Hello,

We build electric cargo bikes for delivery fleets. The riders work outdoors all day and charge indoors, so we need a removable battery pack: a closed case with our cells held inside, carried in one hand. We expect to buy 30,000 a year.

We supply the cells under an existing contract: flat-top 18650, 3.6 V and 2.5 Ah, 18.4 x 65 mm over the sleeve, 45 g. The pack must store at least 850 Wh and give 22 A continuously. Our charger ends at 54.6 V. The bike's lead and the charger both have an XT90 plug. On the bike the lead comes up slack through a large opening in the bay's floor, at one end.

The pack is lowered flat into a padded bay, 345 x 225 x 100 mm clear, with whatever it is carried by stowed. It may weigh 6.6 kg at most. Riders tug packs out of tight bays, so it must take a 200 N pull where it is held, and there must be room for four fingers, 90 mm across.

It will see rain and wheel spray (IPX4) and will be dropped from 1 m; no cell may come loose. It must pass the UN 38.3 transport tests. Plastics of the case, and any that hold cells, must be UL 94 V-0. Our service people must be able to open and reclose it with hand tools.

Without the cells, parts and assembly should cost no more than 45 euros. We assemble and test packs ourselves. Around us we have plastics and rubber moulders, foundries, press and sheet-metal shops, machinists, extruders, sheet converters, welding firms and electronics assemblers.

Please send us a proposal.

Regards,
Purchasing, cargo bikes

# The design

**104 cells, and what they leave over**

The charger's 54.6 V divided by 4.2 V a cell gives 13 groups in series, 46.8 V nominal. Seven cells in parallel store 46.8 × 17.5 = 819 Wh, too little. Eight store 936 Wh. That makes 104 cells and 4.68 kg, and leaves 1.9 kg for everything else.

I size the current path for 25 A, or 3.1 A a cell, and the handle for 250 N, about four times the pack's weight.

**Standing cells, with every plate ending at one side**

The cells could lie down in three stacks across the bay: 3 × 65 mm fits in 225 mm. But that gives six welding faces, four of them facing each other. Standing in one layer, the cells have two faces, both open to the welder. The block is then 67.6 mm high and the case 88 mm.

The 13 rows of eight run across the pack. Each row is reversed against the last and shifted half a pitch. One plate joins two rows, so the current zigzags between the upper and lower faces.

The protection board could lie flat on top, but the lower plates would then need wires around the block. I stand it along the block's long side, where all 14 plates end. Each plate has a tab that reaches the board through one or two soldered lugs, so no plate needs a sense wire.

**A case for 1.9 kg and 45 euros**

A 1 mm steel box of 310 × 201 × 88 mm has 0.215 m² of wall and weighs 1.7 kg. That leaves 0.2 kg for holders, plates, board and handle. An extruded aluminium tube is lighter, but it needs a liner beside live plates, and a sealed cap at each end, so two seals instead of one.

Two moulded shells in ABS V0 insulate by themselves. If their moulds cost 90,000 euros, that is 3 euros a pack in the first year. Walls are about 3 mm, and every opening draws straight up or down, so neither mould needs a slide.

**Keeping shocks out of the welds**

Two PC-ABS V0 holders locate the cells' ends. Pockets are 18.5 mm at the lip, and the lips stand 65.2 mm apart for a 65 mm cell. Four pairs of posts meet at mid-height and are screwed together, so they carry shock between the holders, not the welded plates.

Four feet screw the lower holder down onto the base's rails. Ribs about 0.2 mm from its ends and sides catch it in a drop. The cover's rails stop 0.3 mm short of the upper holder, so the rims always meet.

**Nickel between rows, copper at the ends**

Twelve bridging plates of 0.2 mm nickel are spot welded. Each has eight bridges about 8.5 mm wide: 13.6 mm² in all, or 1.8 A/mm².

In the two end plates the current adds up along the row. Over seven gaps of 20.2 mm the currents sum to 28 × 3.125 = 87.5 A. In 0.2 mm nickel, at 0.9 milliohm a gap, the cells would see 80 mV of difference and share unevenly. In 0.4 mm copper it is 7 mV. Copper conducts too well for easy spot welding, so these two are nickel plated and laser welded.

Neighbouring plates on the same face differ by up to 8.4 V. At the closest place, beside an end plate's tab, they stay 17.8 − 6.7 − 5.75 = 5.35 mm apart, with a raised land of the holder between them.

**Closing against spray**

Welding the shells would seal well but rules out service. I use seven M3 screws, driven from below into brass inserts, all outside the seal line.

The seal is an oval silicone ring, 1.2 × 3.4 mm, in a groove 1.6 mm wide and 3.6 mm deep. The cover's tongue enters 1.2 mm, so the seal is squeezed from 3.4 to 2.4 mm, or 29 %.

The base's floor steps up 19 mm at the handle end. The socket sits in a recess there and faces down, towards the bike's lead and away from rain. A sprung flap covers it. Its screws go into blind bosses, so they need no seal. A membrane over four holes lets the case breathe.

**A handle that stows within the bay's height**

A fixed handle would take about 40 mm of the bay's length beyond the case. This one turns on two inward pins trapped between the shells. Down, its heels lie flat on the base's wall. Up, its legs rest on the cover's shoulders, about 3° past upright. Level with the top of the case, the grip would stand only about 6 mm above a cover end stepped down 19 mm like the base's, too little for fingers. So the grip rises to 99 mm, within the bay's 100, and the cover's end steps down 26 mm, to a height of 62 mm.

With 250 N spread over 84 mm and bearings 122 mm apart, the grip sees 125 × (61 − 21) = 5,000 N·mm. Its weakest section, 9 × 13 mm with pockets, has about 137 mm³, so the stress is 36 MPa. ABS V0 yields near 40 MPa. PC-ABS V0, near 55 MPa, leaves a margin. Pulled level, each pin presses on its bearing with 125 / (7.6 × 2.8) = 6 MPa; pulled upright, on the cover's saddle with 125 / (6.2 × 2.2) = 9 MPa.

**What 30,000 a year asks of the shapes**

- Shells, handle and holders are injection moulded: 0.5 to 1.5° of draft on most walls, thin ribs, and coring where plastic would gather. Only the lower holder needs a slide, for the board's three screw holes.
- Plates and lugs are stamped from strip. The plates' slits are wider than the metal is thick.
- The seal is compression moulded. Pad, insulating papers and socket gasket are cut with steel-rule dies.
- Bought: rings for the cells' positive ends, screws, inserts, temperature probes, membrane, adhesive, and the flanged XT90 socket with its flap and leads. The bare board is etched and populated by an electronics assembler.

**Order of assembly**

1. Melt the inserts into the cover. Fit membrane, gasket and socket to the base.
2. Solder the lugs to the dead board, stick on its paper, then solder on the output leads.
3. Stick the rings on the cells, stand them in the lower holder, add the middle probe, then put on the upper holder and screw it down.
4. Weld the upper plates, turn the block, weld the lower ones.
5. Screw and bond the board on, solder the tabs, and fit the corner probe, floor paper and pad.
6. Lower the block into the base, drive its four screws, and join the leads.
7. Lay in seal and handle, set the cover on, and drive seven screws.

**Check against the brief**

- Bay: met. 311 × 201 × 99 mm with the handle stowed, in 345 × 225 × 100 mm.
- Mass: met, 5.95 kg calculated, of 6.6 kg allowed.
- Energy and charger: met, 936 Wh nominal for the 850 Wh asked, and 54.6 V full.
- XT90 plug: met by the socket's contacts. Its flange must still be matched to a supplier's part.
- 22 A continuous: to be tested. An estimated 43 W of loss at 25 A for 48 minutes warms 4.68 kg of cells by about 26 K if no heat leaves. The board's lasting trip, estimated at 25.7 to 38.5 A over its tolerance, must also be proved. At 38.5 A the loss is 2.4 times as great, so the trip must be narrowed, or the cells and current path worked out for it.
- 200 N pull: to be tested. Grip and pins hold by calculation, but with the handle upright the pull goes through the cover and its screws. How far it bends the cover's end, and what each screw then carries, has still to be worked out.
- Four fingers: met for bare hands, with 132 mm between the legs. Stowed, the finger ridges are 84 to 86 mm high and the cover's end 62 mm, so 22 to 24 mm are free, and 26 to 27 mm between the ridges, for fingers about 20 mm thick. Between the stowed grip and the cover's step the fingers have only about 14 mm to pass, but tipped a few degrees outward the grip leaves 21 mm, even with the pack against the bay's end. Swung out, the handle is 37 to 39 mm deep at the ridges, but swinging it out level takes 361 mm of length where the bay has 345, so the first lift is with the grip stowed. Thick gloves are still to be tried.
- IPX4: to be tested. The weak place is the handle end, where the screws are 171 mm apart. The cover's end is only 18 mm deep, so the seal may hold the rims about 0.6 mm open there, which leaves 12 % squeeze, and less as the shells creep. That end needs a stiffening rib or another screw before release, and the gap worked out again.
- 1 m drop and UN 38.3: to be tested.
- V-0: not yet shown. Shells, handle and holders are of V-0 grades, but the grades' UL listings must reach down to the thinnest walls, 1 mm beside the seal's groove and 1.2 mm at the holders' lips. The bought socket and flap are PA6, and their rating must still be confirmed.
- Service: met. Seven screws open the case, and the block lifts out after four more and one connector. Welded cells can't be changed singly.
- 45 euros: not costed. Quotes for the parts and a timed assembly must settle it. Shells without slides, stamped plates, tabs in place of sense wires and die-cut sheets serve it.

One more point is open: nothing latches the handle upright. It needs a detent at the cover's shoulders, which isn't in the model yet, unless the buyer agrees that it may tip against the bay's end.

The pack has no switch, so its socket stays live behind the flap, and metal that gets in there can short it and burn someone. Safe carrying is missed. Before release it must get a sealed switch that turns the board's output off for carrying, at the cost of one more opening to keep dry. The board's input for it, its place and seal in the case, and its lead have still to be worked out. The model doesn't have this switch.

design.py (build123d, millimetres) builds the pieces and their assembly, and ends with product, the parts list, where each made piece names the folder of its shop programs. Its other words: bodies: what moves as one, the first standing still; joins: how the copies of a body hold; joints: a tree, each at 0 in the pose drawn; after: joints that move first; holds_by: the pair that keeps a setting, or hand, or load; lifts_off: kept on by its weight, or free to be pulled out; loose: taken away before the rest moves; stops: copies that meet at the end of a range; order: each copy with the way it comes from, and how far; show: about six seconds of the product at work; along: threaded on before the wire is fixed; beside: lies by the product; in_place: wound, tied or threaded where it sits; yearly: how many are made in a year; spec: the ratings, loads, sizes and flows of such a product; turn: leaves its place by turning; tools: tool points with their payload; harnesses: wires and cables with their ends, holds and runs, cut to length. Part 1 of 2:

FILE: design.py
from build123d import *


# Shells. Outlines are corners (x, y, radius) of the +y half.
END, SIDE, NOSE, SHOULDER, STEP = 150, 100.5, -159.5, -141, -126
RIM, LEDGE, WALL, RIM_W, BEVEL = 44, 19, 3, 3.6, 6.5
COVER_LEDGE = 26  # deeper than the base's, for the fingers under the stowed grip
DRAFT, OUTER_DRAFT, RIB_DRAFT = 1, 1.5, 0.5
NOTCH_IN, NOTCH_OUT, BAY, CORNER_CUT = 62.5, 79.5, 54.5, 18
PLAN = [(END, SIDE, 9), (STEP, SIDE, 20), (NOSE, 90, 7), (NOSE, NOTCH_OUT, 5), (SHOULDER, NOTCH_OUT, 0),
        (SHOULDER, BAY, 0), (NOSE, BAY, 0)]
BEARING = [(SHOULDER + 2, BAY - 2, 0), (SHOULDER + 2, NOTCH_IN, 0), (NOSE, NOTCH_IN, 3), (NOSE, BAY - 2, 0)]
EAR_REACH, EAR_TIP, EAR_T, SCREW_SEAT = 8.4, 3, 12, 4
EAR_FOOT, SEAL_X, SEAL_Y = EAR_TIP + EAR_REACH, END - RIM_W / 2, SIDE - RIM_W / 2
CORNER_X, CORNER_Y, CORNER_R, SEAL_R = 143, 93.5, 5.5, 3.2
SEAL_LINE = [(SEAL_X - EAR_REACH, EAR_TIP, SEAL_R), (SEAL_X, EAR_FOOT, SEAL_R), (SEAL_X, CORNER_Y - CORNER_R, SEAL_R),
             (CORNER_X - CORNER_R, CORNER_Y - CORNER_R, CORNER_R), (CORNER_X - CORNER_R, SEAL_Y, SEAL_R),
             (EAR_FOOT, SEAL_Y, SEAL_R), (EAR_TIP, SEAL_Y - EAR_REACH, SEAL_R), (-EAR_TIP, SEAL_Y - EAR_REACH, SEAL_R),
             (-EAR_FOOT, SEAL_Y, SEAL_R), (STEP + 0.3, SEAL_Y, 18), (SHOULDER + RIM_W / 2, 94.5, SEAL_R),
             (SHOULDER + RIM_W / 2, BAY - RIM_W / 2, SEAL_R), (NOSE + RIM_W / 2, BAY - RIM_W / 2, SEAL_R)]
MID_SCREWS = {(END - 4.5, 0): 90, (0, SIDE - 4.5): 180, (0, 4.5 - SIDE): 0}  # place: turn of its recess
CORNER_SCREWS = [(x, s * y) for x, y in ((CORNER_X, CORNER_Y), (-153.5, 85.5)) for s in (1, -1)]
CASE_SCREWS = [*MID_SCREWS, *CORNER_SCREWS]
EAR_POCKET = [(SHOULDER - 0.5, 82, 0.8), (SHOULDER - 0.5, 93, 0.8), (-148.5, 91, 0.8), (-148.5, 82, 0.8)]
BEARING_POCKET = [(SHOULDER - 0.5, BAY, 0.8), (SHOULDER - 0.5, 59.7, 0.8), (NOSE + 3.5, 59.7, 0.8), (NOSE + 3.5, BAY, 0.8)]
HEAD_ROOM, CLEAR_D, PILOT_D, CORING_PITCH = 6.2, 3.4, 2.3, 11.2
INSERT_D, INSERT_L = 5.2, 6.4  # the knurl, 5.6 across, melts into the hole and is left off
GROOVE_W, GROOVE_H, TONGUE_W, TONGUE_H = 1.6, 3.6, 1.2, 1.2
GROOVE_FLOOR = 2  # between the seal's groove and the coring under it
CORD_W, CORD_H = 1.2, 3.4  # oval seal, too tall to roll over in its groove
CORD_SHORE = 20  # Shore A: soft, so that it doesn't push the shells apart between the handle's notches
RIB, GRID_TOP, GUSSET_TOP, PEG_D, PEG_H = 1.6, 7.2, 17, 5.6, 3
RAIL_PLAY = 0.3  # under the cover's rails, so that the rims always meet
GRID_X, GRID_Y, GUSSET_L, STOP_RIB_Y, STEP_RIB_PITCH = (-72, 0, 72, 114), 52, 9, 69, 57
EJECTOR_D, EJECTORS = 3.6, [(131, GRID_Y), (131, -GRID_Y), (91, -GRID_Y), (GRID_X[0], 81), (GRID_X[2], 81)]
STOP_T, STOP_PLAY, STOPS_Y = 2.2, 0.1, [k * GRID_Y / 2 for k in range(-3, 4)]  # ribs that box the cell block in
STOPS_X = (*GRID_X, GRID_X[0] / 2, GRID_X[2] / 2)
EAR_RECESS = [(-13, -6, 0), (13, -6, 0), (2.7, 4.3, 6), (-2.7, 4.3, 6)]
SEAT = [(13, -16, 3), (13, 16, 3), (0, 30, 6), (-13, 16, 3), (-13, -16, 3), (0, -30, 6)]
OPENING = [(10, 14, 1.5), (-4, 14, 1), (-6, 16, 1), (-10, 16, 1.5)]  # keyed by two notches
SEAT_X, SEAT_Y, SEAT_H, SEAT_PITCH, RECESS_Y, DECK = -141, 22, 4, 42, -5, RIM - 5
VENT, VENT_D, VENT_T = Vector(-137, -30, LEDGE), 19, 0.3

# Flanged socket with XT90 contacts, screwed to the seat from outside, and its leads
OUTLET, OUTLET_FLANGE, OUTLET_T, HOOD, CONTACT_PITCH = Vector(SEAT_X, SEAT_Y, DECK - WALL), (26, 52), 3.5, (14, 25, 15), 11
GASKET_L, GASKET_T, GASKET_ROOM = 38, 1, 0.8
FLAP_HINGE, FLAP_L, FLAP_W, FLAP_T, FLAP_SWING = Vector(9.5, 0, -5.5), 23.5, 27, 2, 104
LEAD_X, LEAD_Z, FORKS_Y, FORK_SLOT, FORK_TOP = -112, (28.5, 23), (-GRID_Y, GRID_Y / 2), 5, 34

# Handle
PIVOT_X, PIVOT_DROP, PIN_D, SLOT_W, BEARING_H, DROOP, SWING = -148.5, 8, 7.6, 8, 17, 14, 110
PIVOT = (PIVOT_X, 0, RIM - PIVOT_DROP)
REACH, GRIP_W, GRIP_T, LEG_Y, BOW_R, KNEE_R = 62.5, 12, 13, 78, 400, 27
FINGER, SCALLOP_R, TROUGH_W, POCKET_PITCH, POCKET_W, FLANGE, WEB = 21, 21, 9, 11.3, 5.4, 1.8, 3
HEEL, HEEL_H = (12.7, 9.6), 5.5

# Cell block
ROWS, PER_ROW, PITCH, ROW_PITCH, BLOCK_X, BLOCK_Y = 13, 8, 20.2, 17.8, 16.5, 7.3
CELL_D, CELL_L, CAP_D, CAP_H = 18.4, 65, 8, 0.2  # flat top
RING_D, RING_BORE = 18, 10.5  # insulates the can's shoulder, level with the cap
POCKET_D, POCKET_L, LEAD_IN, LIP, HOLDER_H = 18.5, 65.2, 0.3, 1.2, 10  # cell holder 18650
HOLDER_L, HOLDER_FRONT, HOLDER_BACK = 236, -83.5, 94.5
HOLDER_LEFT, HOLDER_RIGHT = BLOCK_X - HOLDER_L / 2, BLOCK_X + HOLDER_L / 2
FOOT_W, FOOT_T = 9, 3
FEET = [(x, y) for x in (HOLDER_LEFT - 4.5, HOLDER_RIGHT + 4.5) for y in (-39, 65)]  # screwed to the base
HALF_BLOCK, WINDOW_H = POCKET_L / 2 + LIP, 1.6
RAIL_TOP = RIM - HALF_BLOCK
ROW_X = [BLOCK_X + (row - ROWS // 2) * ROW_PITCH for row in range(ROWS)]
ROW_Y = [BLOCK_Y + (-1) ** row * PITCH / 4 for row in range(ROWS)]  # even rows stand positive end up
ALONG = [(k - (PER_ROW - 1) / 2) * PITCH for k in range(PER_ROW)]
CELLS = [(row, ROW_X[row], ROW_Y[row] + y) for row in range(ROWS) for y in ALONG]
POST_BACK, POST_FRONT, POST_SPAN, POST_D, POST_BORE = 88.5, -78.5, 157, 9.4, 6.3
POST_FLOOR, POST_PILOT, CORE_FLOOR = 3, 11, 3
POSTS = [(ROW_X[3], POST_BACK), (ROW_X[9], POST_BACK), *[(BLOCK_X + s * POST_SPAN / 2, POST_FRONT) for s in (-1, 1)]]
BRIDGE_T, END_T = 0.2, 0.4  # the end plates carry the whole current and are of plated copper
LOBE_R, WAIST, TAB_W, END_TAB_W, SLIT, TAB_HOLE = 6.7, 10.5, 5.6, 11.5, (8, 1), 1.8
TAB_END = -90.5 - ROW_Y[0]
TAB_HOLE_Y = TAB_END + 2.5
PAD, PAD_Y, PAD_T, PAPER_T = (230, 158), 5, 4, 0.5  # the floor grid squeezes the pad 38 %

# Protection board: x as in the product, y upward from the rim
VOLTS, RATED_AMPS = 46.8, 25
BOARD_L, BOARD_H, BOARD_T, BOARD_HOLE, BOARD_BACK = 233, 54, 1.6, 3.2, HOLDER_FRONT - 1
BOARD_PLANE = Plane((0, BOARD_BACK, RIM), x_dir=(1, 0, 0), z_dir=(0, -1, 0))
BOARD_LEFT, BOARD_RIGHT = BLOCK_X - BOARD_L / 2, BLOCK_X + BOARD_L / 2
TAIL_LEFT, TAIL_RIGHT, TAIL_TOP, TAIL_FOOT = -114, -94.5, -14, -35  # takes the output leads
BOARD_CORNERS = [(BOARD_RIGHT, -BOARD_H / 2, 0), (BOARD_RIGHT, BOARD_H / 2, 0), (BOARD_LEFT, BOARD_H / 2, 0),
                 (BOARD_LEFT, TAIL_TOP, 1), (TAIL_LEFT, TAIL_TOP, 0), (TAIL_LEFT, TAIL_FOOT, 0), (TAIL_RIGHT, TAIL_FOOT, 0),
                 (TAIL_RIGHT, -BOARD_H / 2, 1)]
LEAD_PADS, LEAD_HOLE = [(TAIL_LEFT + 5, TAIL_TOP - 4.5), (TAIL_LEFT + 5, TAIL_FOOT + 4.5)], 3.5
SCREW_ROWS = ((0, 1), (6, 1), (10, -1))  # row and side of each screw, clear of the posts
BOARD_SCREWS = [(ROW_X[row] + s * 7.5, -21.5) for row, s in SCREW_ROWS]
LUG_W, LUG_T, LUG_R, LUG_LEG, LUG_FOOT, LUG_HOLE_Y = 5, 0.8, 0.8, 11, 6.5, -8.3
FET_PITCH, FET_Y, FET_LEGS, GLUE_W, GLUE_H = 11.4, 3.3, 5.08, 8, 3.6  # TO-263 packages
FET_X = [36.5 + k * FET_PITCH for k in range(6)]
GLUE_X, GLUE_Y, PROBE_PADS = [x + FET_PITCH / 2 for x in FET_X[1::3]], 20, (BOARD_LEFT + 2, 20)
PROBE_D, PROBE_L = 3, 7
PROBE = Vector(ROW_X[0] - (CELL_D + PROBE_D) / 2, CELLS[0][2], RIM + 16)  # on the first cell, the coldest
CORE_CELL, CORE_PADS = len(CELLS) // 2, (BLOCK_X + ROW_PITCH / 2, 19)
CORE_PROBE = Vector(BLOCK_X + (CELL_D + PROBE_D) / 2, CELLS[CORE_CELL - 1][2], RIM + 8)  # on the middle cell, the hottest

# Plates from the handle end on, and their lugs (x, side, plate): two under each end tab
UPPER_PLATES = ["End plate-1", *[f"Bridge plate-{n}" for n in range(1, 7)]]
LOWER_PLATES = [*[f"Bridge plate-{n}" for n in range(7, 13)], "End plate-2"]
LUGS = [(x + shift, side, name) for side, names in ((1, UPPER_PLATES), (-1, LOWER_PLATES)) for x, name in zip(ROW_X[::2], names)
        for shift in ((-2.8, 2.8) if name.startswith("End") else (0,))]
LUG_HOLES = [(x, side * (CELL_L / 2 + LUG_HOLE_Y)) for x, side, _ in LUGS]  # a jig pins each lug here for soldering
COVER_Y = -230
UPRIGHT, HANGING = (Align.CENTER, Align.CENTER, Align.MIN), (Align.CENTER, Align.CENTER, Align.MAX)


def outline(corners):
    with BuildSketch() as plan:
        Polygon(*[corner[:2] for corner in corners], align=None)
        for x, y, radius in corners:
            if radius:
                fillet(plan.vertices().sort_by_distance((x, y, 0))[0], radius)
    return plan.sketch


def symmetric(half):
    return outline(half + [(x, -y, radius) for x, y, radius in reversed(half)])


def drafted(plan, start, end, angle):
    """A plan extruded from height start to end, narrowing by angle as it goes."""
    with BuildPart() as prism:
        extrude(Pos(0, 0, start) * plan, abs(end - start), dir=(0, 0, 1 if end > start else -1))
        draft(prism.faces().filter_by(Plane.XY, reverse=True), Plane.XY.offset(start), angle if end > start else -angle)
    return prism.part


def seal_band(width):
    line = symmetric(SEAL_LINE).wire()
    return Face(line.offset_2d(width / 2), [line.offset_2d(-width / 2)])


def tub(plan, inset, draft_angle, ledge):
    """A shell's outside (inset 0) or its room: bevelled at the floor and stepped at the handle end."""
    step, end, side = STEP + inset, END - inset, SIDE - inset
    bevel, cut = BEVEL - inset / 2, CORNER_CUT - inset / 2
    with BuildPart() as body:
        with BuildSketch(Plane.XY.offset(inset)) as floor:
            with Locations(((step + end) / 2, 0)):
                Rectangle(end - step - 2 * bevel - 1, 2 * (side - bevel - 1))
            chamfer(floor.vertices(), cut - bevel / 2)
        extrude(amount=ledge)
        draft(body.faces().filter_by(Plane.XY, reverse=True), Plane.XY.offset(inset), -45)
        corners = [(END, side + cut, 0), (step + 2 * cut, side + cut, 0), (step, side - cut, 0)]
        add(drafted(symmetric(corners), ledge + inset, 0, draft_angle), mode=Mode.INTERSECT)
        with Locations((0, 0, ledge + inset)):
            Box(3 * END, 3 * SIDE, RIM, align=UPRIGHT)
        add(drafted(plan, RIM, 0, draft_angle), mode=Mode.INTERSECT)
        for s in (1, -1):  # facets under the far corners
            split(bisect_by=Plane((end - cut - 1, s * side, inset + bevel), z_dir=(-1, -s, 0.6)))
    return body.part


def stop_rib(top):
    """Its nose, at the origin, has a lead-in for the holder; it runs along +x into the wall."""
    with BuildPart() as rib:
        with BuildSketch(), Locations((STOP_PLAY, 0)):
            Rectangle(HOLDER_LEFT - STEP, STOP_T, align=(Align.MIN, Align.CENTER))
        extrude(amount=top, taper=RIB_DRAFT)
        chamfer(rib.edges().group_by(Axis.Z)[-1].sort_by(Axis.X)[0], 0.8)
    return rib.part


def ribs(side):
    """Floor grid, rails that bear on the holder, pegs that enter its posts and are braced to the wall, gussets and stops."""
    posts = [(x, side * y) for x, y in POSTS]
    first, last, wall = GRID_X[0], GRID_X[-1], -side * SIDE
    rail = RAIL_TOP if side == 1 else RAIL_TOP - RAIL_PLAY
    runs = [((x, -SIDE), (x, SIDE), GRID_TOP) for x in GRID_X]
    runs += [((STEP, y), (END, y), GRID_TOP) for y in (-GRID_Y, 0, GRID_Y)]
    runs += [((first, y), (last, y), rail) for _, y in posts[::2]]
    runs += [((x, y), (x, SIDE * y / abs(y)), rail) for x, y in posts]
    runs += [((x, GRID_Y * y / abs(y)), (x, SIDE * y / abs(y)), GRID_TOP) for x, y in (posts[0], *posts[2:])]
    runs += [((x, wall + side * GUSSET_L), (x, wall), GUSSET_TOP) for x in (first, *GRID_X[2:], posts[2][0], posts[3][0])]
    stops = [((x, side * HOLDER_BACK), side * 90, GUSSET_TOP) for x in ROW_X[::2]]
    if side == 1:
        stops += [((x, HOLDER_FRONT), -90, RIM - BOARD_H / 2 - 1) for x in STOPS_X]
        stops += [((HOLDER_LEFT, y), 180, RAIL_TOP + HOLDER_H) for y in STOPS_Y[1:]]
        stops += [((HOLDER_RIGHT, y), 0, RAIL_TOP + HOLDER_H) for y in STOPS_Y]
    else:
        stops += [((HOLDER_RIGHT, y), 0, GUSSET_TOP) for y in STOPS_Y[1::2]]
    with BuildPart() as grid:
        for (x0, y0), (x1, y1), top in runs:
            with BuildSketch(), Locations(((x0 + x1) / 2, (y0 + y1) / 2)):
                Rectangle(abs(x1 - x0) or RIB, abs(y1 - y0) or RIB)
            extrude(amount=top, taper=RIB_DRAFT)
        add([Location(place, turn) * stop_rib(top) for place, turn, top in stops])
        with BuildSketch(), Locations(*[(x, side * y) for x, y in EJECTORS]):  # pads for ejector pins
            Circle(EJECTOR_D / 2)
        extrude(amount=GRID_TOP, taper=RIB_DRAFT)
        with BuildSketch(), Locations(*posts):
            Circle(PEG_D / 2 + 0.1)
        extrude(amount=RAIL_TOP + PEG_H, taper=RIB_DRAFT)
        with BuildSketch(Plane.XY.offset(RAIL_TOP + PEG_H)), Locations(*posts):
            Circle(1.3)
        extrude(amount=-8, taper=RIB_DRAFT, mode=Mode.SUBTRACT)
        with Locations((0, 0, WALL)):  # pad behind the gate
            Cone(10.5, 9.5, 1)
        if side == 1:  # bosses under the holder's feet, and forks that pinch the output leads
            with BuildSketch(), Locations(*FEET):
                Circle(3.5)
            extrude(amount=RAIL_TOP, taper=RIB_DRAFT)
            with BuildSketch(Plane.XY.offset(RAIL_TOP + HOLDER_H)), Locations(*[(LEAD_X, y) for y in FORKS_Y]):
                Rectangle(FORK_SLOT + 8, RIB)
                Rectangle(FORK_SLOT, RIB, mode=Mode.SUBTRACT)
            extrude(amount=FORK_TOP - RAIL_TOP - HOLDER_H, taper=RIB_DRAFT)
    return grid.part


def shell(side, ear):
    """What base (side 1) and cover (side -1) share, open side up; ear is the plastic left over each screw well."""
    ledge = LEDGE if side == 1 else COVER_LEDGE
    ears = [Location(place, turn) for place, turn in MID_SCREWS.items()]
    corners = [Location(place, turn) * Pos(0, 0.8) for place, turn in zip(CORNER_SCREWS, (135, 45))]
    with BuildPart() as room:
        add(tub(Face(symmetric(SEAL_LINE).wire().offset_2d(-RIM_W / 2)), WALL, DRAFT, ledge))
        add(ribs(side), mode=Mode.SUBTRACT)
    with BuildPart() as body:
        add(tub(symmetric(PLAN), 0, OUTER_DRAFT, ledge))
        bearing = drafted(outline(BEARING), RIM, RIM - BEARING_H, OUTER_DRAFT)
        add([bearing, bearing.mirror(Plane.XZ)])
        add(room.part, mode=Mode.SUBTRACT)
        with BuildSketch(Plane.XY.offset(RIM - EAR_T)):  # recesses under the side ears
            with Locations(*ears):
                add(outline(EAR_RECESS))
        extrude(amount=-RIM, taper=-DRAFT, mode=Mode.SUBTRACT)
        with BuildSketch(Plane.XY.offset(RIM - ear)):  # wells
            with Locations(*CASE_SCREWS):
                Circle(HEAD_ROOM / 2)
        extrude(amount=-RIM, taper=-RIB_DRAFT, mode=Mode.SUBTRACT)
        with BuildSketch(Plane.XY.offset(RIM - max(ear, GROOVE_H + GROOVE_FLOOR))):  # wings at the far corners
            with Locations(*corners):
                SlotOverall(CORING_PITCH + 2.6, 2.6)
        extrude(amount=-RIM, taper=-RIB_DRAFT, mode=Mode.SUBTRACT)
        with BuildSketch(Plane.XY.offset(RIM - SCREW_SEAT)):  # coring beside the wells
            with Locations(*ears), Locations((0, -1.2)), GridLocations(CORING_PITCH, 0, 2, 1):
                Circle(1.5)
            if side == -1:
                with Locations(*corners), GridLocations(CORING_PITCH, 0, 2, 1):
                    Circle(1.1)
        extrude(amount=-EAR_T, taper=-DRAFT, mode=Mode.SUBTRACT)
        for plan, floor in ((outline(EAR_POCKET), ledge), (outline(BEARING_POCKET), RIM - BEARING_H)):
            pocket = drafted(plan, RIM, floor + WALL, DRAFT)
            add([pocket, pocket.mirror(Plane.XZ)], mode=Mode.SUBTRACT)
    return body.part


def pin_slots():
    with BuildPart() as slots:
        with BuildSketch(*[Plane.XZ.offset(s * (NOTCH_IN - 1.5)) for s in (1, -1)]):
            with Locations((PIVOT_X, RIM - PIVOT_DROP)):
                Circle(SLOT_W / 2)
                Trapezoid(SLOT_W, PIVOT_DROP, 90 + DRAFT, align=(Align.CENTER, Align.MIN))
        extrude(amount=2, both=True)
    return slots.part


def make_base():
    back = STEP + WALL - 0.3
    with BuildPart() as base:
        add(shell(1, SCREW_SEAT))
        deck = [(NOSE + 2, RECESS_Y - WALL, 0), (back, RECESS_Y - WALL, 3), (back, BAY - 1, 3), (NOSE + 2, BAY - 1, 0)]
        add(drafted(outline(deck), DECK, LEDGE + WALL, -DRAFT / 2))
        with BuildSketch(Plane.XY.offset(DECK)), Locations((SEAT_X, SEAT_Y)):  # seat for the socket
            add(outline(SEAT))
        extrude(amount=SEAT_H, taper=5)
        recess = [(NOSE - 5, RECESS_Y, 0), (STEP - 0.4, RECESS_Y, 1), (STEP - 0.4, BAY - 4, 1), (NOSE - 5, BAY - 4, 0)]
        add(drafted(outline(recess), DECK - WALL, 0, -DRAFT / 2), mode=Mode.SUBTRACT)  # room for the plug
        add(drafted(Pos(SEAT_X, SEAT_Y) * symmetric(OPENING), DECK + SEAT_H, OUTLET.Z, DRAFT), mode=Mode.SUBTRACT)
        with Locations(OUTLET), GridLocations(0, SEAT_PITCH, 1, 2):  # screw bosses
            with Locations((0, 0, WALL + SEAT_H + 2.5)):
                Cylinder(4.5, 2.5, align=HANGING)
                Cylinder(3.2, 1.5, align=HANGING, mode=Mode.SUBTRACT)
            Cylinder(PILOT_D / 2, 6.7, align=UPRIGHT, mode=Mode.SUBTRACT)  # blind, so that it needs no seal
            with GridLocations(10, 0, 2, 1):  # coring
                Cone(1.3, 1.2, SEAT_H, align=UPRIGHT, mode=Mode.SUBTRACT)
        with Locations(VENT), PolarLocations(3.8, 4):
            Cone(1.7, 1.8, WALL, align=UPRIGHT, mode=Mode.SUBTRACT)
        with Locations(*[(x, y, WALL) for x, y in FEET]):
            Cylinder(PILOT_D / 2, RAIL_TOP - WALL, align=UPRIGHT, mode=Mode.SUBTRACT)
        with BuildSketch(Plane.XY.offset(LEDGE + WALL)), Locations((SHOULDER + 7.5, 0)), GridLocations(0, 2 * STOP_RIB_Y, 1, 2):
            Rectangle(11, RIB)  # ribs behind the handle's stops
            Circle(EJECTOR_D / 2)
        extrude(amount=DECK - LEDGE - WALL, taper=RIB_DRAFT)
        with BuildSketch(Plane.XY.offset(RIM)):
            add(seal_band(GROOVE_W))
        extrude(amount=-GROOVE_H, mode=Mode.SUBTRACT)
        with Locations(Plane.XY.offset(RIM)), Locations(*CASE_SCREWS):
            Hole(CLEAR_D / 2, SCREW_SEAT)
        add(pin_slots(), mode=Mode.SUBTRACT)
    return base.part


def make_cover():
    with BuildPart() as cover:
        add(shell(-1, INSERT_L + 2.4))
        with BuildSketch(Plane.XY.offset(RIM)):
            add(seal_band(TONGUE_W))
        extrude(amount=TONGUE_H)
        with BuildSketch(*[Plane.XZ.offset(s * (NOTCH_IN - 1.4)) for s in (1, -1)]):  # saddles that shut the handle's pins in
            with Locations((PIVOT_X, RIM)):
                Trapezoid(PIN_D, PIVOT_DROP - 2.5, 87, align=(Align.CENTER, Align.MIN))
            with Locations((PIVOT_X, RIM + PIVOT_DROP)):
                Circle(SLOT_W / 2, mode=Mode.SUBTRACT)
        extrude(amount=1.1, both=True)
        with BuildSketch(Plane.XY.offset(COVER_LEDGE + WALL)), Locations((STEP - 5.5, 0)), GridLocations(0, STEP_RIB_PITCH, 1, 3):
            Rectangle(9, RIB)
        extrude(amount=3)
        with Locations(Plane.XY.offset(RIM)), Locations(*CASE_SCREWS):
            Hole(INSERT_D / 2 - 0.04, INSERT_L + 1)
    return cover.part


def bow(inset):
    """The handle's outline, moved inward by inset; the pins lie on the y axis."""
    x, y = inset - REACH, LEG_Y - inset
    crown = y ** 2 / (2 * BOW_R)
    with BuildSketch() as plan:
        with BuildLine():
            Polyline((x + crown, y), (GRIP_T / 2, y), (GRIP_T / 2, -y), (x + crown, -y))
            ThreePointArc((x + crown, -y), (x, 0), (x + crown, y))
        make_face()
        fillet(plan.vertices().group_by(Axis.X)[0], KNEE_R - inset)
    return plan.sketch


def make_handle():
    spine = Wire(bow(FLANGE + POCKET_W / 2).edges().sort_by(Axis.X)[:-1])
    stations = [0.5 + k * POCKET_PITCH / spine.length for k in range(-9, 10)]
    hub = LEG_Y - GRIP_W / 2
    with BuildPart() as handle:
        with BuildSketch() as grip:
            add(bow(0))
            add(bow(GRIP_W), mode=Mode.SUBTRACT)
            with Locations(*[(SCALLOP_R + TROUGH_W - REACH + k * k / 2, k * FINGER) for k in (-1.5, -0.5, 0.5, 1.5)]):
                Circle(SCALLOP_R, mode=Mode.SUBTRACT)  # finger scallops
            fillet(grip.vertices().filter_by_position(Axis.Y, -2.4 * FINGER, 2.4 * FINGER), 5)
        extrude(amount=GRIP_T / 2)
        draft(handle.faces().filter_by(Plane.XY, reverse=True), Plane.XY, DRAFT)
        fillet(handle.edges().group_by(Axis.Z)[-1].filter_by_position(Axis.X, -REACH, 0), 1)
        with BuildSketch(Plane.XY.offset(GRIP_T / 2)):  # ribbed pockets
            add(bow(FLANGE))
            add(bow(FLANGE + POCKET_W), mode=Mode.SUBTRACT)
            Rectangle(GRIP_T + 2, 2 * LEG_Y, mode=Mode.SUBTRACT)
            with Locations(*[Plane(spine @ t, x_dir=spine % t) for t in stations]):
                Rectangle(RIB, GRIP_W, mode=Mode.SUBTRACT)
        extrude(amount=(WEB - GRIP_T) / 2, taper=DRAFT, mode=Mode.SUBTRACT)
        mirror(about=Plane.XY)
        with BuildSketch(Plane.XZ):  # the hubs are round above
            Rectangle(GRIP_T, GRIP_T, align=Align.MIN)
            Circle(GRIP_T / 2 - 0.2, mode=Mode.SUBTRACT)
        extrude(amount=LEG_Y + 1, both=True, mode=Mode.SUBTRACT)
        with BuildSketch(Plane.XY.offset(-GRIP_T / 2)), GridLocations(0, 2 * hub, 1, 2):  # heels: flat on the wall, they stop the droop
            Rectangle(*HEEL)
        extrude(amount=-HEEL_H, taper=DROOP - OUTER_DRAFT)
        with BuildSketch():  # pins with a collar and a head
            tip, neck, collar, root = BAY + 0.8, BAY + 4.7, NOTCH_IN + 0.3, LEG_Y - GRIP_W + 1
            Polygon((0, tip), (5, tip + 0.2), (5, neck - 0.1), (PIN_D / 2, neck), (PIN_D / 2, collar), (5.5, collar + 0.1),
                    (5.5, root), (0, root), align=None)
            mirror(about=Plane.XZ)
        revolve(axis=Axis.Y)
        for x, length, start, end, top in ((-0.5, 7, hub - 2.5, hub + 2.5, 3), (0, 3, tip + 1.7, root, 1.3)):  # coring
            with BuildSketch(Plane.XY.offset(-GRIP_T / 2 - HEEL_H)), Locations((x, 0)), GridLocations(0, start + end, 1, 2):
                RectangleRounded(length, end - start, 0.8)
            extrude(amount=GRIP_T / 2 + HEEL_H + top, taper=DRAFT, mode=Mode.SUBTRACT)
    return handle.part


def make_seal():
    path = symmetric(SEAL_LINE).wire()
    with BuildPart() as seal:
        with BuildSketch(Plane(path @ 0, x_dir=(0, 0, 1), z_dir=path % 0)):
            Ellipse(CORD_H / 2, CORD_W / 2)
        sweep(path=path)
    return seal.part


def socket_outline():
    return Face(symmetric(OPENING).wire().offset_2d(-0.4))


def make_gasket():
    with BuildPart() as gasket:
        with BuildSketch():
            RectangleRounded(OUTLET_FLANGE[0], GASKET_L, 2)
            add(socket_outline(), mode=Mode.SUBTRACT)
        extrude(amount=GASKET_T)
    return gasket.part


def plate_outline(rows, grow=0):
    """A plate over one row or two, about the middle of the row that has the tab."""
    first, last = ALONG[0], ALONG[-1]
    with BuildSketch() as plate:
        with Locations(*[(-k * ROW_PITCH, -k * PITCH / 2) for k in range(rows)]):
            Rectangle(WAIST + 2 * grow, last - first)
            with GridLocations(0, PITCH, 1, PER_ROW):
                Circle(LOBE_R + grow)
        with Locations((0, TAB_END)):
            Rectangle((TAB_W if rows == 2 else END_TAB_W) + 2 * grow, first - TAB_END, align=(Align.CENTER, Align.MIN))
        if rows == 2:
            low, high = first - PITCH / 2 - 0.5 - grow, last + 6 + grow
            Polygon((-ROW_PITCH, low), (0, low), (0, high), (-ROW_PITCH, high - PITCH / 2), align=None)
    return plate.sketch


def plate(rows, thickness):
    slant = 4 * PITCH / 2 / ROW_PITCH
    with BuildPart() as nickel:
        with BuildSketch() as flat:
            add(plate_outline(rows))
            fillet([corner for corner in flat.vertices() if corner.X < LOBE_R - 0.1], 0.8)
            with Locations(*[(-k * ROW_PITCH, y - k * PITCH / 2) for k in range(rows) for y in ALONG]):
                SlotOverall(*SLIT, rotation=90, mode=Mode.SUBTRACT)  # steers the welding current through the can
            with Locations((0, TAB_HOLE_Y)):
                Circle(TAB_HOLE / 2, mode=Mode.SUBTRACT)
            if rows == 2:
                with Locations(*[(-ROW_PITCH / 2, y + PITCH / 4) for y in ALONG[:-1]]):
                    add(outline([(4 * i, 5.2 * j + slant * i, 0.5) for i, j in ((1, -1), (1, 1), (-1, 1), (-1, -1))]), mode=Mode.SUBTRACT)
        extrude(amount=thickness)
    return nickel.part


def make_bridge_plate():
    return plate(2, BRIDGE_T)


def make_end_plate():
    return plate(1, END_T)


def cell_pockets():
    with BuildPart() as pocket:
        with BuildSketch(Plane.XZ):
            mouth = POCKET_D / 2 + 0.14
            Polygon((0, LIP), (POCKET_D / 2, LIP), (mouth, HOLDER_H - 1), (mouth + LEAD_IN, HOLDER_H), (0, HOLDER_H), align=None)
        revolve(axis=Axis.Z)
    return [Pos(x, y) * pocket.part for _, x, y in CELLS]


def holder(upper):
    """A cell holder lying on its outer face."""
    bridge, single = plate_outline(2, 0.6), plate_outline(1, 0.6)
    with BuildPart() as frame:
        with BuildSketch():
            notch = [(EAR_FOOT, HOLDER_BACK, 2), (4.5, HOLDER_BACK - 7, 5)]
            add(outline([(HOLDER_LEFT, HOLDER_FRONT, 1), (HOLDER_RIGHT, HOLDER_FRONT, 1), (HOLDER_RIGHT, HOLDER_BACK, 5), *notch,
                         *[(-x, y, r) for x, y, r in reversed(notch)], (HOLDER_LEFT, HOLDER_BACK, 1)]))
        extrude(amount=HOLDER_H, taper=RIB_DRAFT)
        with BuildSketch(Plane.XY.offset(HOLDER_H)):  # half pockets at the short ends of the rows
            with Locations(*[(ROW_X[row], HOLDER_BACK) for row in (1, 7, 11)], *[(x, POST_FRONT) for x in ROW_X[::2]]):
                Circle(9)
            with Locations((BLOCK_X, HOLDER_FRONT + 3)):
                Rectangle(HOLDER_L, HOLDER_BACK - HOLDER_FRONT - 4.3, align=(Align.CENTER, Align.MIN), mode=Mode.INTERSECT)
        extrude(amount=-HOLDER_H, taper=RIB_DRAFT, mode=Mode.SUBTRACT)
        with Locations(*POSTS):
            Cone(POST_D / 2, POST_D / 2 - 0.5, HALF_BLOCK, align=UPRIGHT)
        if upper:  # pads between the tabs, to which the board's upper edge is bonded
            with BuildSketch(), Locations(*[(x, HOLDER_FRONT) for x in ROW_X[1::2]]):
                Rectangle(20, 2 * (HOLDER_FRONT - BOARD_BACK))
            extrude(amount=HOLDER_H, taper=RIB_DRAFT)
        else:  # feet, pilot holes in the posts, and bosses for the board's screws
            with BuildSketch(), Locations(*[Location((x, y), 0 if x < 0 else 180) for x, y in FEET]):
                Circle(FOOT_W / 2)
                Rectangle(5, FOOT_W, align=(Align.MIN, Align.CENTER))
                Circle(CLEAR_D / 2, mode=Mode.SUBTRACT)
            extrude(amount=FOOT_T)
            with Locations(*[(x, y, HALF_BLOCK) for x, y in POSTS]):
                Cone(PILOT_D / 2 - 0.07, PILOT_D / 2 + 0.05, POST_PILOT, align=HANGING, mode=Mode.SUBTRACT)
            with BuildSketch(), Locations(*[(x, BOARD_BACK + 3.9) for x, _ in BOARD_SCREWS]):
                Rectangle(6, 8)
            extrude(amount=15.5, taper=RIB_DRAFT)
            add(board_pilots(), mode=Mode.SUBTRACT)
            with BuildSketch(), Locations(*[(ROW_X[row] + s * 10, HOLDER_FRONT + 3.4) for row, s in SCREW_ROWS]):
                SlotOverall(8, 4)
            extrude(amount=HOLDER_H - 1.8, taper=DRAFT, mode=Mode.SUBTRACT)
        add(cell_pockets(), mode=Mode.SUBTRACT)
        with BuildSketch():  # windows for the plates, with lands between them
            with Locations((ROW_X[0 if upper else -1], ROW_Y[0])):
                add(single)
            with Locations(*[(x, ROW_Y[0]) for x in (ROW_X[2::2] if upper else ROW_X[:-1:2])]):
                add(bridge if upper else bridge.rotate(Axis.Y, 180))
        extrude(amount=WINDOW_H, dir=(0, 0, 1), mode=Mode.SUBTRACT)
        for radius, places in coring(upper).items():
            with Locations(*[(x, y, CORE_FLOOR) for x, y in places]):
                Cone(radius - 0.1, radius, HOLDER_H - CORE_FLOOR, align=UPRIGHT, mode=Mode.SUBTRACT)
        add(post_bores(upper), mode=Mode.SUBTRACT)
    return frame.part


def coring(upper):
    """Blind holes, by radius, that even out the walls between the pockets and along the edges."""
    gap = (ROW_PITCH ** 2 + PITCH ** 2 / 4) / (2 * ROW_PITCH)
    between = [(x + s * gap, y) for row, x, y in CELLS for s in (1, -1) if 0 <= row + s < ROWS]
    between += [(x, ROW_Y[1] + y) for y in ALONG for x in (HOLDER_LEFT + 4.5, HOLDER_RIGHT - 4.5)]
    between += [(BLOCK_X + s * (POST_SPAN / 2 + 6.5), HOLDER_FRONT + 3) for s in (1, -1)]
    edges = [(x + s * 7, HOLDER_BACK - 3.5) for x, _ in POSTS[:2] for s in (1, -1)]
    edges += [(x + s * 4.5, HOLDER_FRONT + 3.3) for x in ROW_X[1::2] for s in (1, -1)
              if all(abs(x + s * 4.5 - screw) > 6.5 for screw, _ in POSTS[2:] + ([] if upper else BOARD_SCREWS))]
    return {1.1: between, 2: edges}


def post_bores(upper):
    with BuildPart() as bores, Locations(*POSTS):
        Cone(POST_BORE / 2, POST_BORE / 2 - 0.3, HALF_BLOCK - (POST_FLOOR if upper else POST_PILOT + 1.5), align=UPRIGHT)
        if upper:
            Cylinder(CLEAR_D / 2, HALF_BLOCK, align=UPRIGHT)
    return bores.part


def board_pilots():
    with BuildPart() as pilots, Locations(Pos(0, 0, -RAIL_TOP) * BOARD_PLANE.location), Locations(*BOARD_SCREWS):
        Cylinder(PILOT_D / 2, 17)
    return pilots.part


def make_lower_holder():
    return holder(False)


def make_upper_holder():
    return holder(True).mirror(Plane.XY)


def make_board():
    with BuildPart() as board:
        with BuildSketch():
            add(outline(BOARD_CORNERS))
            for places, d in ((BOARD_SCREWS, BOARD_HOLE), (LEAD_PADS, LEAD_HOLE), (LUG_HOLES, TAB_HOLE)):
                with Locations(*places):
                    Circle(d / 2, mode=Mode.SUBTRACT)
        extrude(amount=BOARD_T)
    return board.part


def make_lug():
    """Its leg (along -y) is soldered to the board's back, its foot (along +z) under a plate's tab."""
    with BuildPart() as lug:
        with BuildSketch(Plane.YZ):
            add(outline([(-LUG_LEG, 0, 0), (0, 0, LUG_R + LUG_T), (0, LUG_FOOT, 0), (-LUG_T, LUG_FOOT, 0),
                         (-LUG_T, LUG_T, LUG_R), (-LUG_LEG, LUG_T, 0)]))
        extrude(amount=LUG_W / 2, both=True)
        with Locations((0, LUG_HOLE_Y)):
            Hole(TAB_HOLE / 2)
    return lug.part


def sheet(size, thickness):
    with BuildPart() as cut:
        with BuildSketch():
            RectangleRounded(*size, 3)
        extrude(amount=thickness)
    return cut.part


def make_pad():
    return sheet(PAD, PAD_T)


def make_floor_paper():
    return sheet(PAD, PAPER_T)


def make_board_paper():
    return sheet((BOARD_L - 4, 32), PAPER_T)


def make_leg_glue():
    """Two beads run together over the legs and gate resistors of two transistors."""
    with BuildPart() as bead:
        with BuildSketch() as plan:
            with GridLocations(FET_PITCH - 1, 0, 2, 1):
                SlotOverall(FET_PITCH + 1, GLUE_W)
            fillet(plan.vertices().filter_by_position(Axis.X, -0.1, 0.1), 2)
        extrude(amount=GLUE_H)
        fillet(bead.edges().group_by(Axis.Z)[-1], 2.5)
        with Locations((0, -GLUE_W / 4)), GridLocations(FET_PITCH, 0, 2, 1), GridLocations(FET_LEGS, 0, 2, 1):
            Box(1.4, GLUE_W / 2, 2.6, align=UPRIGHT, mode=Mode.SUBTRACT)
        with Locations((FET_LEGS / 2, 1.4)), GridLocations(FET_PITCH, 0, 2, 1):
            Box(1.2, 3, 0.7, align=UPRIGHT, mode=Mode.SUBTRACT)
    return bead.part


def make_probe_glue():
    with BuildPart() as dab:
        Cylinder(3.8, 3.2, align=UPRIGHT)
        fillet(dab.edges().group_by(Axis.Z)[-1], 2.8)
    return dab.part


def make_cell():
    with BuildPart() as cell:
        Cylinder(CELL_D / 2, CELL_L - CAP_H, align=UPRIGHT)
        chamfer(cell.edges().filter_by(GeomType.CIRCLE), 0.45)
        Cylinder(CAP_D / 2, CELL_L, align=UPRIGHT)
    return cell.part


def make_ring():
    with BuildPart() as ring:
        Cylinder(RING_D / 2, CAP_H, align=HANGING)
        Hole(RING_BORE / 2)
    return ring.part


def make_vent():
    """It breathes, keeps water out, and is blown off by a venting cell."""
    with BuildPart() as patch:
        Cylinder(VENT_D / 2, VENT_T, align=HANGING)
    return patch.part


def make_insert():
    with BuildPart() as insert:
        Cylinder(INSERT_D / 2, INSERT_L, align=HANGING)
        CounterSinkHole(1.5, 1.8)
    return insert.part


def make_screw(d, length, head_d, tip):
    with BuildPart() as screw:
        Cylinder(head_d / 2, 2.4, align=UPRIGHT)
        fillet(screw.edges().group_by(Axis.Z)[-1], 1.2)
        Cylinder(d / 2, length, align=HANGING)
        chamfer(screw.edges().group_by(Axis.Z)[0], tip)
        with BuildSketch(Plane.XY.offset(2.4)):
            Rectangle(3, 0.7)
            Rectangle(0.7, 3)
        extrude(amount=-1.5, mode=Mode.SUBTRACT)
    return screw.part


def make_outlet():
    """Its flange bears on z = 0, the plug comes from below, and its leads are potted in the hood."""
    with BuildPart() as outlet:
        with BuildSketch():
            RectangleRounded(*OUTLET_FLANGE, 6)
            with GridLocations(0, SEAT_PITCH, 1, 2):
                Circle(1.6, mode=Mode.SUBTRACT)
        extrude(amount=-OUTLET_T)
        Box(OUTLET_FLANGE[0], GASKET_L + 0.2, GASKET_ROOM, align=HANGING, mode=Mode.SUBTRACT)
        extrude(Pos(0, 0, -GASKET_ROOM) * socket_outline(), GASKET_ROOM + WALL + SEAT_H, dir=(0, 0, 1))
        Box(*HOOD, align=UPRIGHT)
        fillet(outlet.edges().group_by(Axis.Z)[-1], 1)
        with Locations(FLAP_HINGE):
            with GridLocations(0, FLAP_W + 3.4, 1, 2):
                Box(2 * FLAP_T, 3, 2 * FLAP_T)
            Cylinder(0.8, FLAP_W + 1, rotation=(90, 0, 0))
        with BuildSketch(Plane.XY.offset(-OUTLET_T)):  # well, and the keyed groove for an XT90 plug's shroud
            add(symmetric([(10.6, 5.2, 3), (-10.6, 5.2, 0)]), rotation=90)
        extrude(amount=14, mode=Mode.SUBTRACT)
        with BuildSketch(Plane.XY.offset(14 - OUTLET_T)):
            add(symmetric([(9.3, 3.9, 2), (-9.3, 3.9, 0)]), rotation=90)
            with GridLocations(0, CONTACT_PITCH, 1, 2):
                Circle(2.25, mode=Mode.SUBTRACT)
        extrude(amount=-10)
    return outlet.part


def make_flap():
    """The socket's lid, about its hinge; a spring in the knuckle shuts it."""
    with BuildPart() as flap:
        Box(FLAP_L, FLAP_W, FLAP_T, align=(Align.MAX, Align.CENTER, Align.MIN))
        chamfer(flap.edges().filter_by(Axis.Y).group_by(Axis.Z)[-1], 1.5)
        Cylinder(FLAP_T - 0.1, FLAP_W, rotation=(90, 0, 0))
        Cylinder(0.85, FLAP_W, rotation=(90, 0, 0), mode=Mode.SUBTRACT)
    return flap.part


def make_probe():
    with BuildPart() as bead:
        Cylinder(PROBE_D / 2, PROBE_L, rotation=(90, 0, 0))
        fillet(bead.edges().filter_by(GeomType.CIRCLE), 1)
    return bead.part


def copies(name, count, first=1):
    return [f"{name}-{n}" for n in range(first, first + count)]

if __name__ == "__main__":
    cell, bridge, end_plate = make_cell(), make_bridge_plate(), make_end_plate()
    lug, insert, glue, ring, probe = make_lug(), make_insert(), make_leg_glue(), make_ring(), make_probe()
    long_screw, short_screw, case_screw = make_screw(2.9, 13, 5.5, 1.1), make_screw(2.9, 9.5, 5.5, 1.1), make_screw(3, 10, 5.6, 0.35)
    over, top, bottom, on_board = Rot(0, 180, 0), RIM + CELL_L / 2, RIM - CELL_L / 2, BOARD_PLANE.location
    cell_places = [Pos(x, y, top) * over if row % 2 else Pos(x, y, bottom) for row, x, y in CELLS]
    assembly = Compound(children=[
        Location() * make_base(),  # Base-1
        Location((0, COVER_Y, 0)) * make_cover(),  # Cover-1
        *[Location((x, y + COVER_Y, RIM)) * insert for x, y in CASE_SCREWS],  # Insert
        Location(PIVOT, (0, -DROOP, 0)) * make_handle(),  # Handle-1
        Location((0, 0, RIM - GROOVE_H + CORD_H / 2)) * make_seal(),  # Seal-1
        Location(VENT) * make_vent(),  # Vent patch-1
        Location((0, 0, RAIL_TOP)) * make_lower_holder(),  # Lower holder-1
        Location((0, 0, RIM + HALF_BLOCK)) * make_upper_holder(),  # Upper holder-1
        *[place * cell for place in cell_places],  # Cell
        *[place * Pos(0, 0, CELL_L) * ring for place in cell_places],  # Insulating ring
        *[Pos(x, ROW_Y[0], top) * bridge for x in ROW_X[2::2]],  # Bridge plate
        *[Pos(x, ROW_Y[0], bottom) * over * bridge for x in ROW_X[:-1:2]],  # Bridge plate
        Pos(ROW_X[0], ROW_Y[0], top) * end_plate,  # End plate-1
        Pos(ROW_X[-1], ROW_Y[0], bottom) * over * end_plate,  # End plate-2
        on_board * make_board(),  # BMS board-1
        *[on_board * Location((x, s * CELL_L / 2, -LUG_T), 90 - 90 * s) * lug for x, s, _ in LUGS],  # Lug
        on_board * Pos(BLOCK_X, 0, -PAPER_T) * make_board_paper(),  # Board paper-1
        *[on_board * Pos(x, GLUE_Y, BOARD_T) * glue for x in GLUE_X],  # Leg glue
        on_board * Pos(PROBE_PADS[0] + 4, PROBE_PADS[1], BOARD_T) * make_probe_glue(),  # Probe glue-1
        Location(PROBE) * probe,  # Thermistor-1
        Location(CORE_PROBE, (-90, 0, 0)) * probe,  # Thermistor-2
        *[Pos(x, y, RIM + POST_FLOOR) * long_screw for x, y in POSTS],  # Holder screw
        *[on_board * Pos(x, y, BOARD_T) * short_screw for x, y in BOARD_SCREWS],  # Board screw
        *[Pos(x, y, RAIL_TOP + FOOT_T) * short_screw for x, y in FEET],  # Block screw
        Pos(BLOCK_X, PAD_Y, RAIL_TOP - PAPER_T) * make_floor_paper(),  # Floor paper-1
        Pos(BLOCK_X, PAD_Y, RAIL_TOP - PAPER_T - PAD_T) * make_pad(),  # Pad-1
        Location(OUTLET) * make_outlet(),  # Outlet socket-1
        Location(OUTLET + FLAP_HINGE) * make_flap(),  # Outlet flap-1
        Location(OUTLET - (0, 0, GASKET_T)) * make_gasket(),  # Outlet gasket-1
        *[Location(OUTLET + (0, s * SEAT_PITCH / 2, -OUTLET_T)) * over * short_screw for s in (1, -1)],  # Outlet screw
        *[Pos(12 * k, SIDE + 12, 2.4) * over * case_screw for k in range(len(CASE_SCREWS))],  # Case screw
    ])

BLUE, GREEN = "#1450e6 plastic", "#9bd42e plastic"
SOCKET = "flanged battery socket 60 V 45 A, female XT90 anti-spark contacts, with sprung flap and potted AWG10 leads"
POLES = [("P+", "red", 1, LEAD_Z[0]), ("P-", "black", -1, LEAD_Z[1])]  # net, colour, side at the socket, height in the forks
PAIR = {"by": "XT90", "at": [LEAD_X, sum(FORKS_Y) / 2, sum(LEAD_Z) / 2], "row": [-1, 0, 0], "after": "Block screw-4"}
PAIR_LEAD = 19.4
product = {
    "name": "48 V 20 Ah e-bike battery pack",
    "yearly": 30000,
    "pieces": {
        "Base": {"folder": "base", "material": "ABS V0", "finish": BLUE},
        "Cover": {"folder": "cover", "material": "ABS V0", "finish": BLUE},
        "Handle": {"folder": "handle", "material": "PC-ABS V0", "finish": BLUE},
        "Seal": {"folder": "seal", "material": "silicone", "finish": "#1040c0 rubber"},
        "Outlet gasket": {"folder": "gasket", "material": "silicone", "finish": "#1040c0 rubber"},
        "Lower holder": {"folder": "lower_holder", "material": "PC-ABS V0", "finish": "black plastic"},
        "Upper holder": {"folder": "upper_holder", "material": "PC-ABS V0", "finish": "black plastic"},
        "Bridge plate": {"folder": "bridge_plate", "material": "nickel alloy 200", "finish": "nickel"},
        "End plate": {"folder": "end_plate", "material": "copper ETP", "finish": "nickel"},
        "BMS board": {"folder": "board", "material": "FR4", "finish": "#0c5a32 plastic"},
        "Lug": {"folder": "lug", "material": "copper ETP", "finish": "tin"},
        "Pad": {"folder": "pad", "material": "foam", "finish": "black foam"},
        "Floor paper": {"folder": "floor_paper", "material": "vulcanised fibre", "finish": "#3f6b5a card"},
        "Board paper": {"folder": "board_paper", "material": "vulcanised fibre", "finish": "#3f6b5a card"},
        "Leg glue": {"bought": "neutral-cure RTV silicone adhesive, amber", "material": "silicone", "finish": "#dcae3c plastic", "grams": 0.6},
        "Probe glue": {"bought": "neutral-cure RTV silicone adhesive, amber dab", "material": "silicone", "finish": "#dcae3c plastic", "grams": 0.1},
        "Cell": {"bought": "lithium-ion cell 18650 3.6 V 2.5 Ah, flat top", "material": "nickel-plated steel", "finish": GREEN, "grams": 45},
        "Insulating ring": {"bought": "self-adhesive fish paper ring 18 x 10.5 x 0.2", "material": "vulcanised fibre", "finish": GREEN, "grams": 0.04},
        "Vent patch": {"bought": "self-adhesive ePTFE vent membrane 19 mm", "material": "PTFE", "finish": "white plastic", "grams": 0.1},
        "Insert": {"bought": "brass heat-set insert M3 x 6.4, knurl 5.6 for a hole of 5.1", "material": "brass C360", "finish": "brass", "grams": 0.7,
                   "threads": [{"male": False, "d": 3, "pitch": 0.5, "from": [0, 0, 0], "to": [0, 0, -INSERT_L]}]},
        "Thermistor": {"bought": "NTC thermistor 10k bead with leads", "finish": "black plastic", "grams": 0.3},
        "Outlet socket": {"bought": SOCKET, "material": "PA6", "finish": "#dcdee6 plastic", "grams": 16},
        "Outlet flap": {"bought": SOCKET, "material": "PA6", "finish": "#dcdee6 plastic", "grams": 2},
        "Holder screw": {"bought": "TAPPING 2.9x13"},
        "Board screw": {"bought": "TAPPING 2.9x9.5"},
        "Block screw": {"bought": "TAPPING 2.9x9.5", "finish": "blackened steel"},
        "Outlet screw": {"bought": "TAPPING 2.9x9.5"},
        "Case screw": {"bought": "ISO7045 M3x10 with nylon locking patch"},
    },
    "bodies": {"case": ["Base-1"], "handle": ["Handle-1"], "cover": ["Cover-1", *copies("Insert", 7)], "flap": ["Outlet flap-1"]},
    "joins": [
        *[[insert, "Cover-1", "press"] for insert in copies("Insert", 7)],
        *[[plate, f"Cell-{n}", "weld"] for n, (row, _, _) in enumerate(CELLS, 1)  # spot welds from one side; by laser on the copper
          for plate in (UPPER_PLATES[(row + 1) // 2], LOWER_PLATES[row // 2])],
        *[[f"Lug-{n}", other, "solder"] for n, (_, _, plate) in enumerate(LUGS, 1) for other in (plate, "BMS board-1")],
        *[[piece, "BMS board-1", "glue"] for piece in ("Board paper-1", "Leg glue-1", "Leg glue-2", "Probe glue-1")],
        ["BMS board-1", "Upper holder-1", "glue"],  # RTV adhesive on the holder's pads
        ["Thermistor-1", "Cell-1", "glue"], ["Thermistor-2", f"Cell-{CORE_CELL}", "glue"],  # the dabs that bed them are left off
        ["Floor paper-1", "Lower holder-1", "glue"], ["Pad-1", "Floor paper-1", "glue"], ["Vent patch-1", "Base-1", "glue"],  # self-adhesive
        *[[f"Insulating ring-{n}", f"Cell-{n}", "glue"] for n in range(1, len(CELLS) + 1)],
        ["Seal-1", "Base-1", "rests"],  # the shut cover holds it down
    ],
    "joints": [
        {"name": "handle", "type": "hinge", "on": "case", "moves": "handle", "at": PIVOT, "axis": [0, 1, 0], "range": [0, SWING],
         "lifts_off": True, "holds_by": "hand"},  # so while open; the shut cover traps its pins and stops it at 107
        # no hinge or guide: a hand turns the cover over and sets it on the base
        {"name": "cover", "type": "turn-slide", "on": "case", "moves": "cover", "at": [0, COVER_Y / 2, RIM], "axis": [0, 0, 1],
         "about": [-1, 0, 0], "range": {"slide": [0, 60], "turn": [0, 180]}, "after": {"cover.slide": 60}, "loose": True},
        {"name": "flap", "type": "hinge", "on": "case", "moves": "flap", "at": OUTLET + FLAP_HINGE, "axis": [0, -1, 0],
         "range": [0, FLAP_SWING], "holds_by": ["Outlet flap-1", "Outlet socket-1"]},
    ],
    "stops": [*[{"joint": "handle", "at": angle, "between": ["Handle-1", "Base-1"]} for angle in (0, SWING)],
              {"joint": "flap", "at": 0, "between": ["Outlet flap-1", "Outlet socket-1"]},
              {"joint": "flap", "at": FLAP_SWING, "between": ["Outlet flap-1", "Base-1"]}],
    "beside": copies("Case screw", 7),
    "harnesses": [
        {"name": "Probe", "after": "Thermistor-1",
         "ends": {"bms": {"board": "BMS board-1", "ref": "J6", "out": [-1, 0, 0]},
                  "ntc": {"on": "Thermistor-1", "by": "lead", "at": PROBE - (0, PROBE_L / 2, 0), "out": [0, -1, 0], "row": [0, 0, -1], "pitch": 1.3}},
         "runs": [["bms", 34, [BOARD_LEFT - 6, BOARD_BACK + 3, RIM + PROBE_PADS[1]], "ntc"]],
         "wires": [["TS2", "bms.1", "ntc.1", "AWG26 white silicone", 0.001], ["B9", "bms.2", "ntc.2", "AWG26 white silicone", 0.001]]},
        {"name": "Core probe", "after": "Thermistor-2",  # its leads lie between two rows and pass through the board
         "ends": {"bms": {"board": "BMS board-1", "ref": "J7", "out": [0, 1, 0]},
                  "ntc": {"on": "Thermistor-2", "by": "lead", "at": CORE_PROBE + (0, 0, PROBE_L / 2), "out": [0, 0, 1], "row": [0, 1, 0], "pitch": 0.8}},
         "runs": [["bms", 120, *[[CORE_PADS[0] + 1.3 * (-1) ** k, CORE_PROBE.Y - k * PITCH / 2, RIM + CORE_PADS[1] - 3 * k] for k in range(7, 0, -1)], "ntc"]],
         "wires": [["TS0", "bms.1", "ntc.1", "AWG30 white PTFE", 0.001], ["B0", "bms.2", "ntc.2", "AWG30 white PTFE", 0.001]]},
        {"name": "Board leads", "after": "Board paper-1",  # soldered while the board is dead; they end in the female half
         "ends": {"red": {"board": "BMS board-1", "ref": "J3", "out": [0, 1, 0]}, "black": {"board": "BMS board-1", "ref": "J4", "out": [0, 1, 0]},
                  "pair": {**PAIR, "out": [0, -1, 0], "mates": "Socket leads.pair"}},
         "holds": {f"{colour} fork": {"by": "Base-1", "at": [LEAD_X, FORKS_Y[0], z], "along": [0, 1, 0], "after": PAIR["after"]} for _, colour, _, z in POLES},
         "runs": [[colour, length, f"{colour} fork", PAIR_LEAD, "pair"] for colour, length in (("red", 34), ("black", 37))],
         "wires": [[net, f"{colour}.1", f"pair.{pin}", f"AWG10 {colour} silicone", RATED_AMPS] for pin, (net, colour, _, _) in enumerate(POLES, 1)]},
        {"name": "Socket leads", "after": "Outlet screw-2",  # their loop lets the pair be lifted out and parted
         "ends": {**{colour: {"on": "Outlet socket-1", "by": "lead", "at": OUTLET + (HOOD[0] / 2, s * CONTACT_PITCH / 2, 11), "out": [1, 0, 0]}
                     for _, colour, s, _ in POLES},
                  "pair": {**PAIR, "out": [0, 1, 0], "mates": "Board leads.pair"}},
         "holds": {f"{colour} fork": {"by": "Base-1", "at": [LEAD_X, FORKS_Y[1], z], "along": [0, -1, 0], "after": PAIR["after"]} for _, colour, _, z in POLES},
         "runs": [[colour, length, [LEAD_X - 3 * s, 48, z + 27], [LEAD_X - 3 * s, 66 - 3 * s, z + 14], [LEAD_X, 48, z], f"{colour} fork", PAIR_LEAD, "pair"]
                  for (_, colour, s, z), length in zip(POLES, (130, 124))],
         "wires": [[net, f"{colour}.1", f"pair.{pin}", f"AWG10 {colour} silicone", RATED_AMPS] for pin, (net, colour, _, _) in enumerate(POLES, 1)]},
    ],
    "spec": {"volts": VOLTS, "amps": RATED_AMPS, "ka": 0.8, "watts_lost": 43, "grams": 5950,
             "mates": [["Lower holder-1", "cell holder 18650"], ["Upper holder-1", "cell holder 18650"], ["Outlet socket-1", "XT90"]],
             "swap": {"pull": [-1, 0, 0], "grip": "Handle-1", "live": True, "tools": False},
             "loads": [{"on": "Handle-1", "newtons": 250, "way": [-1, 0, 0]}]},
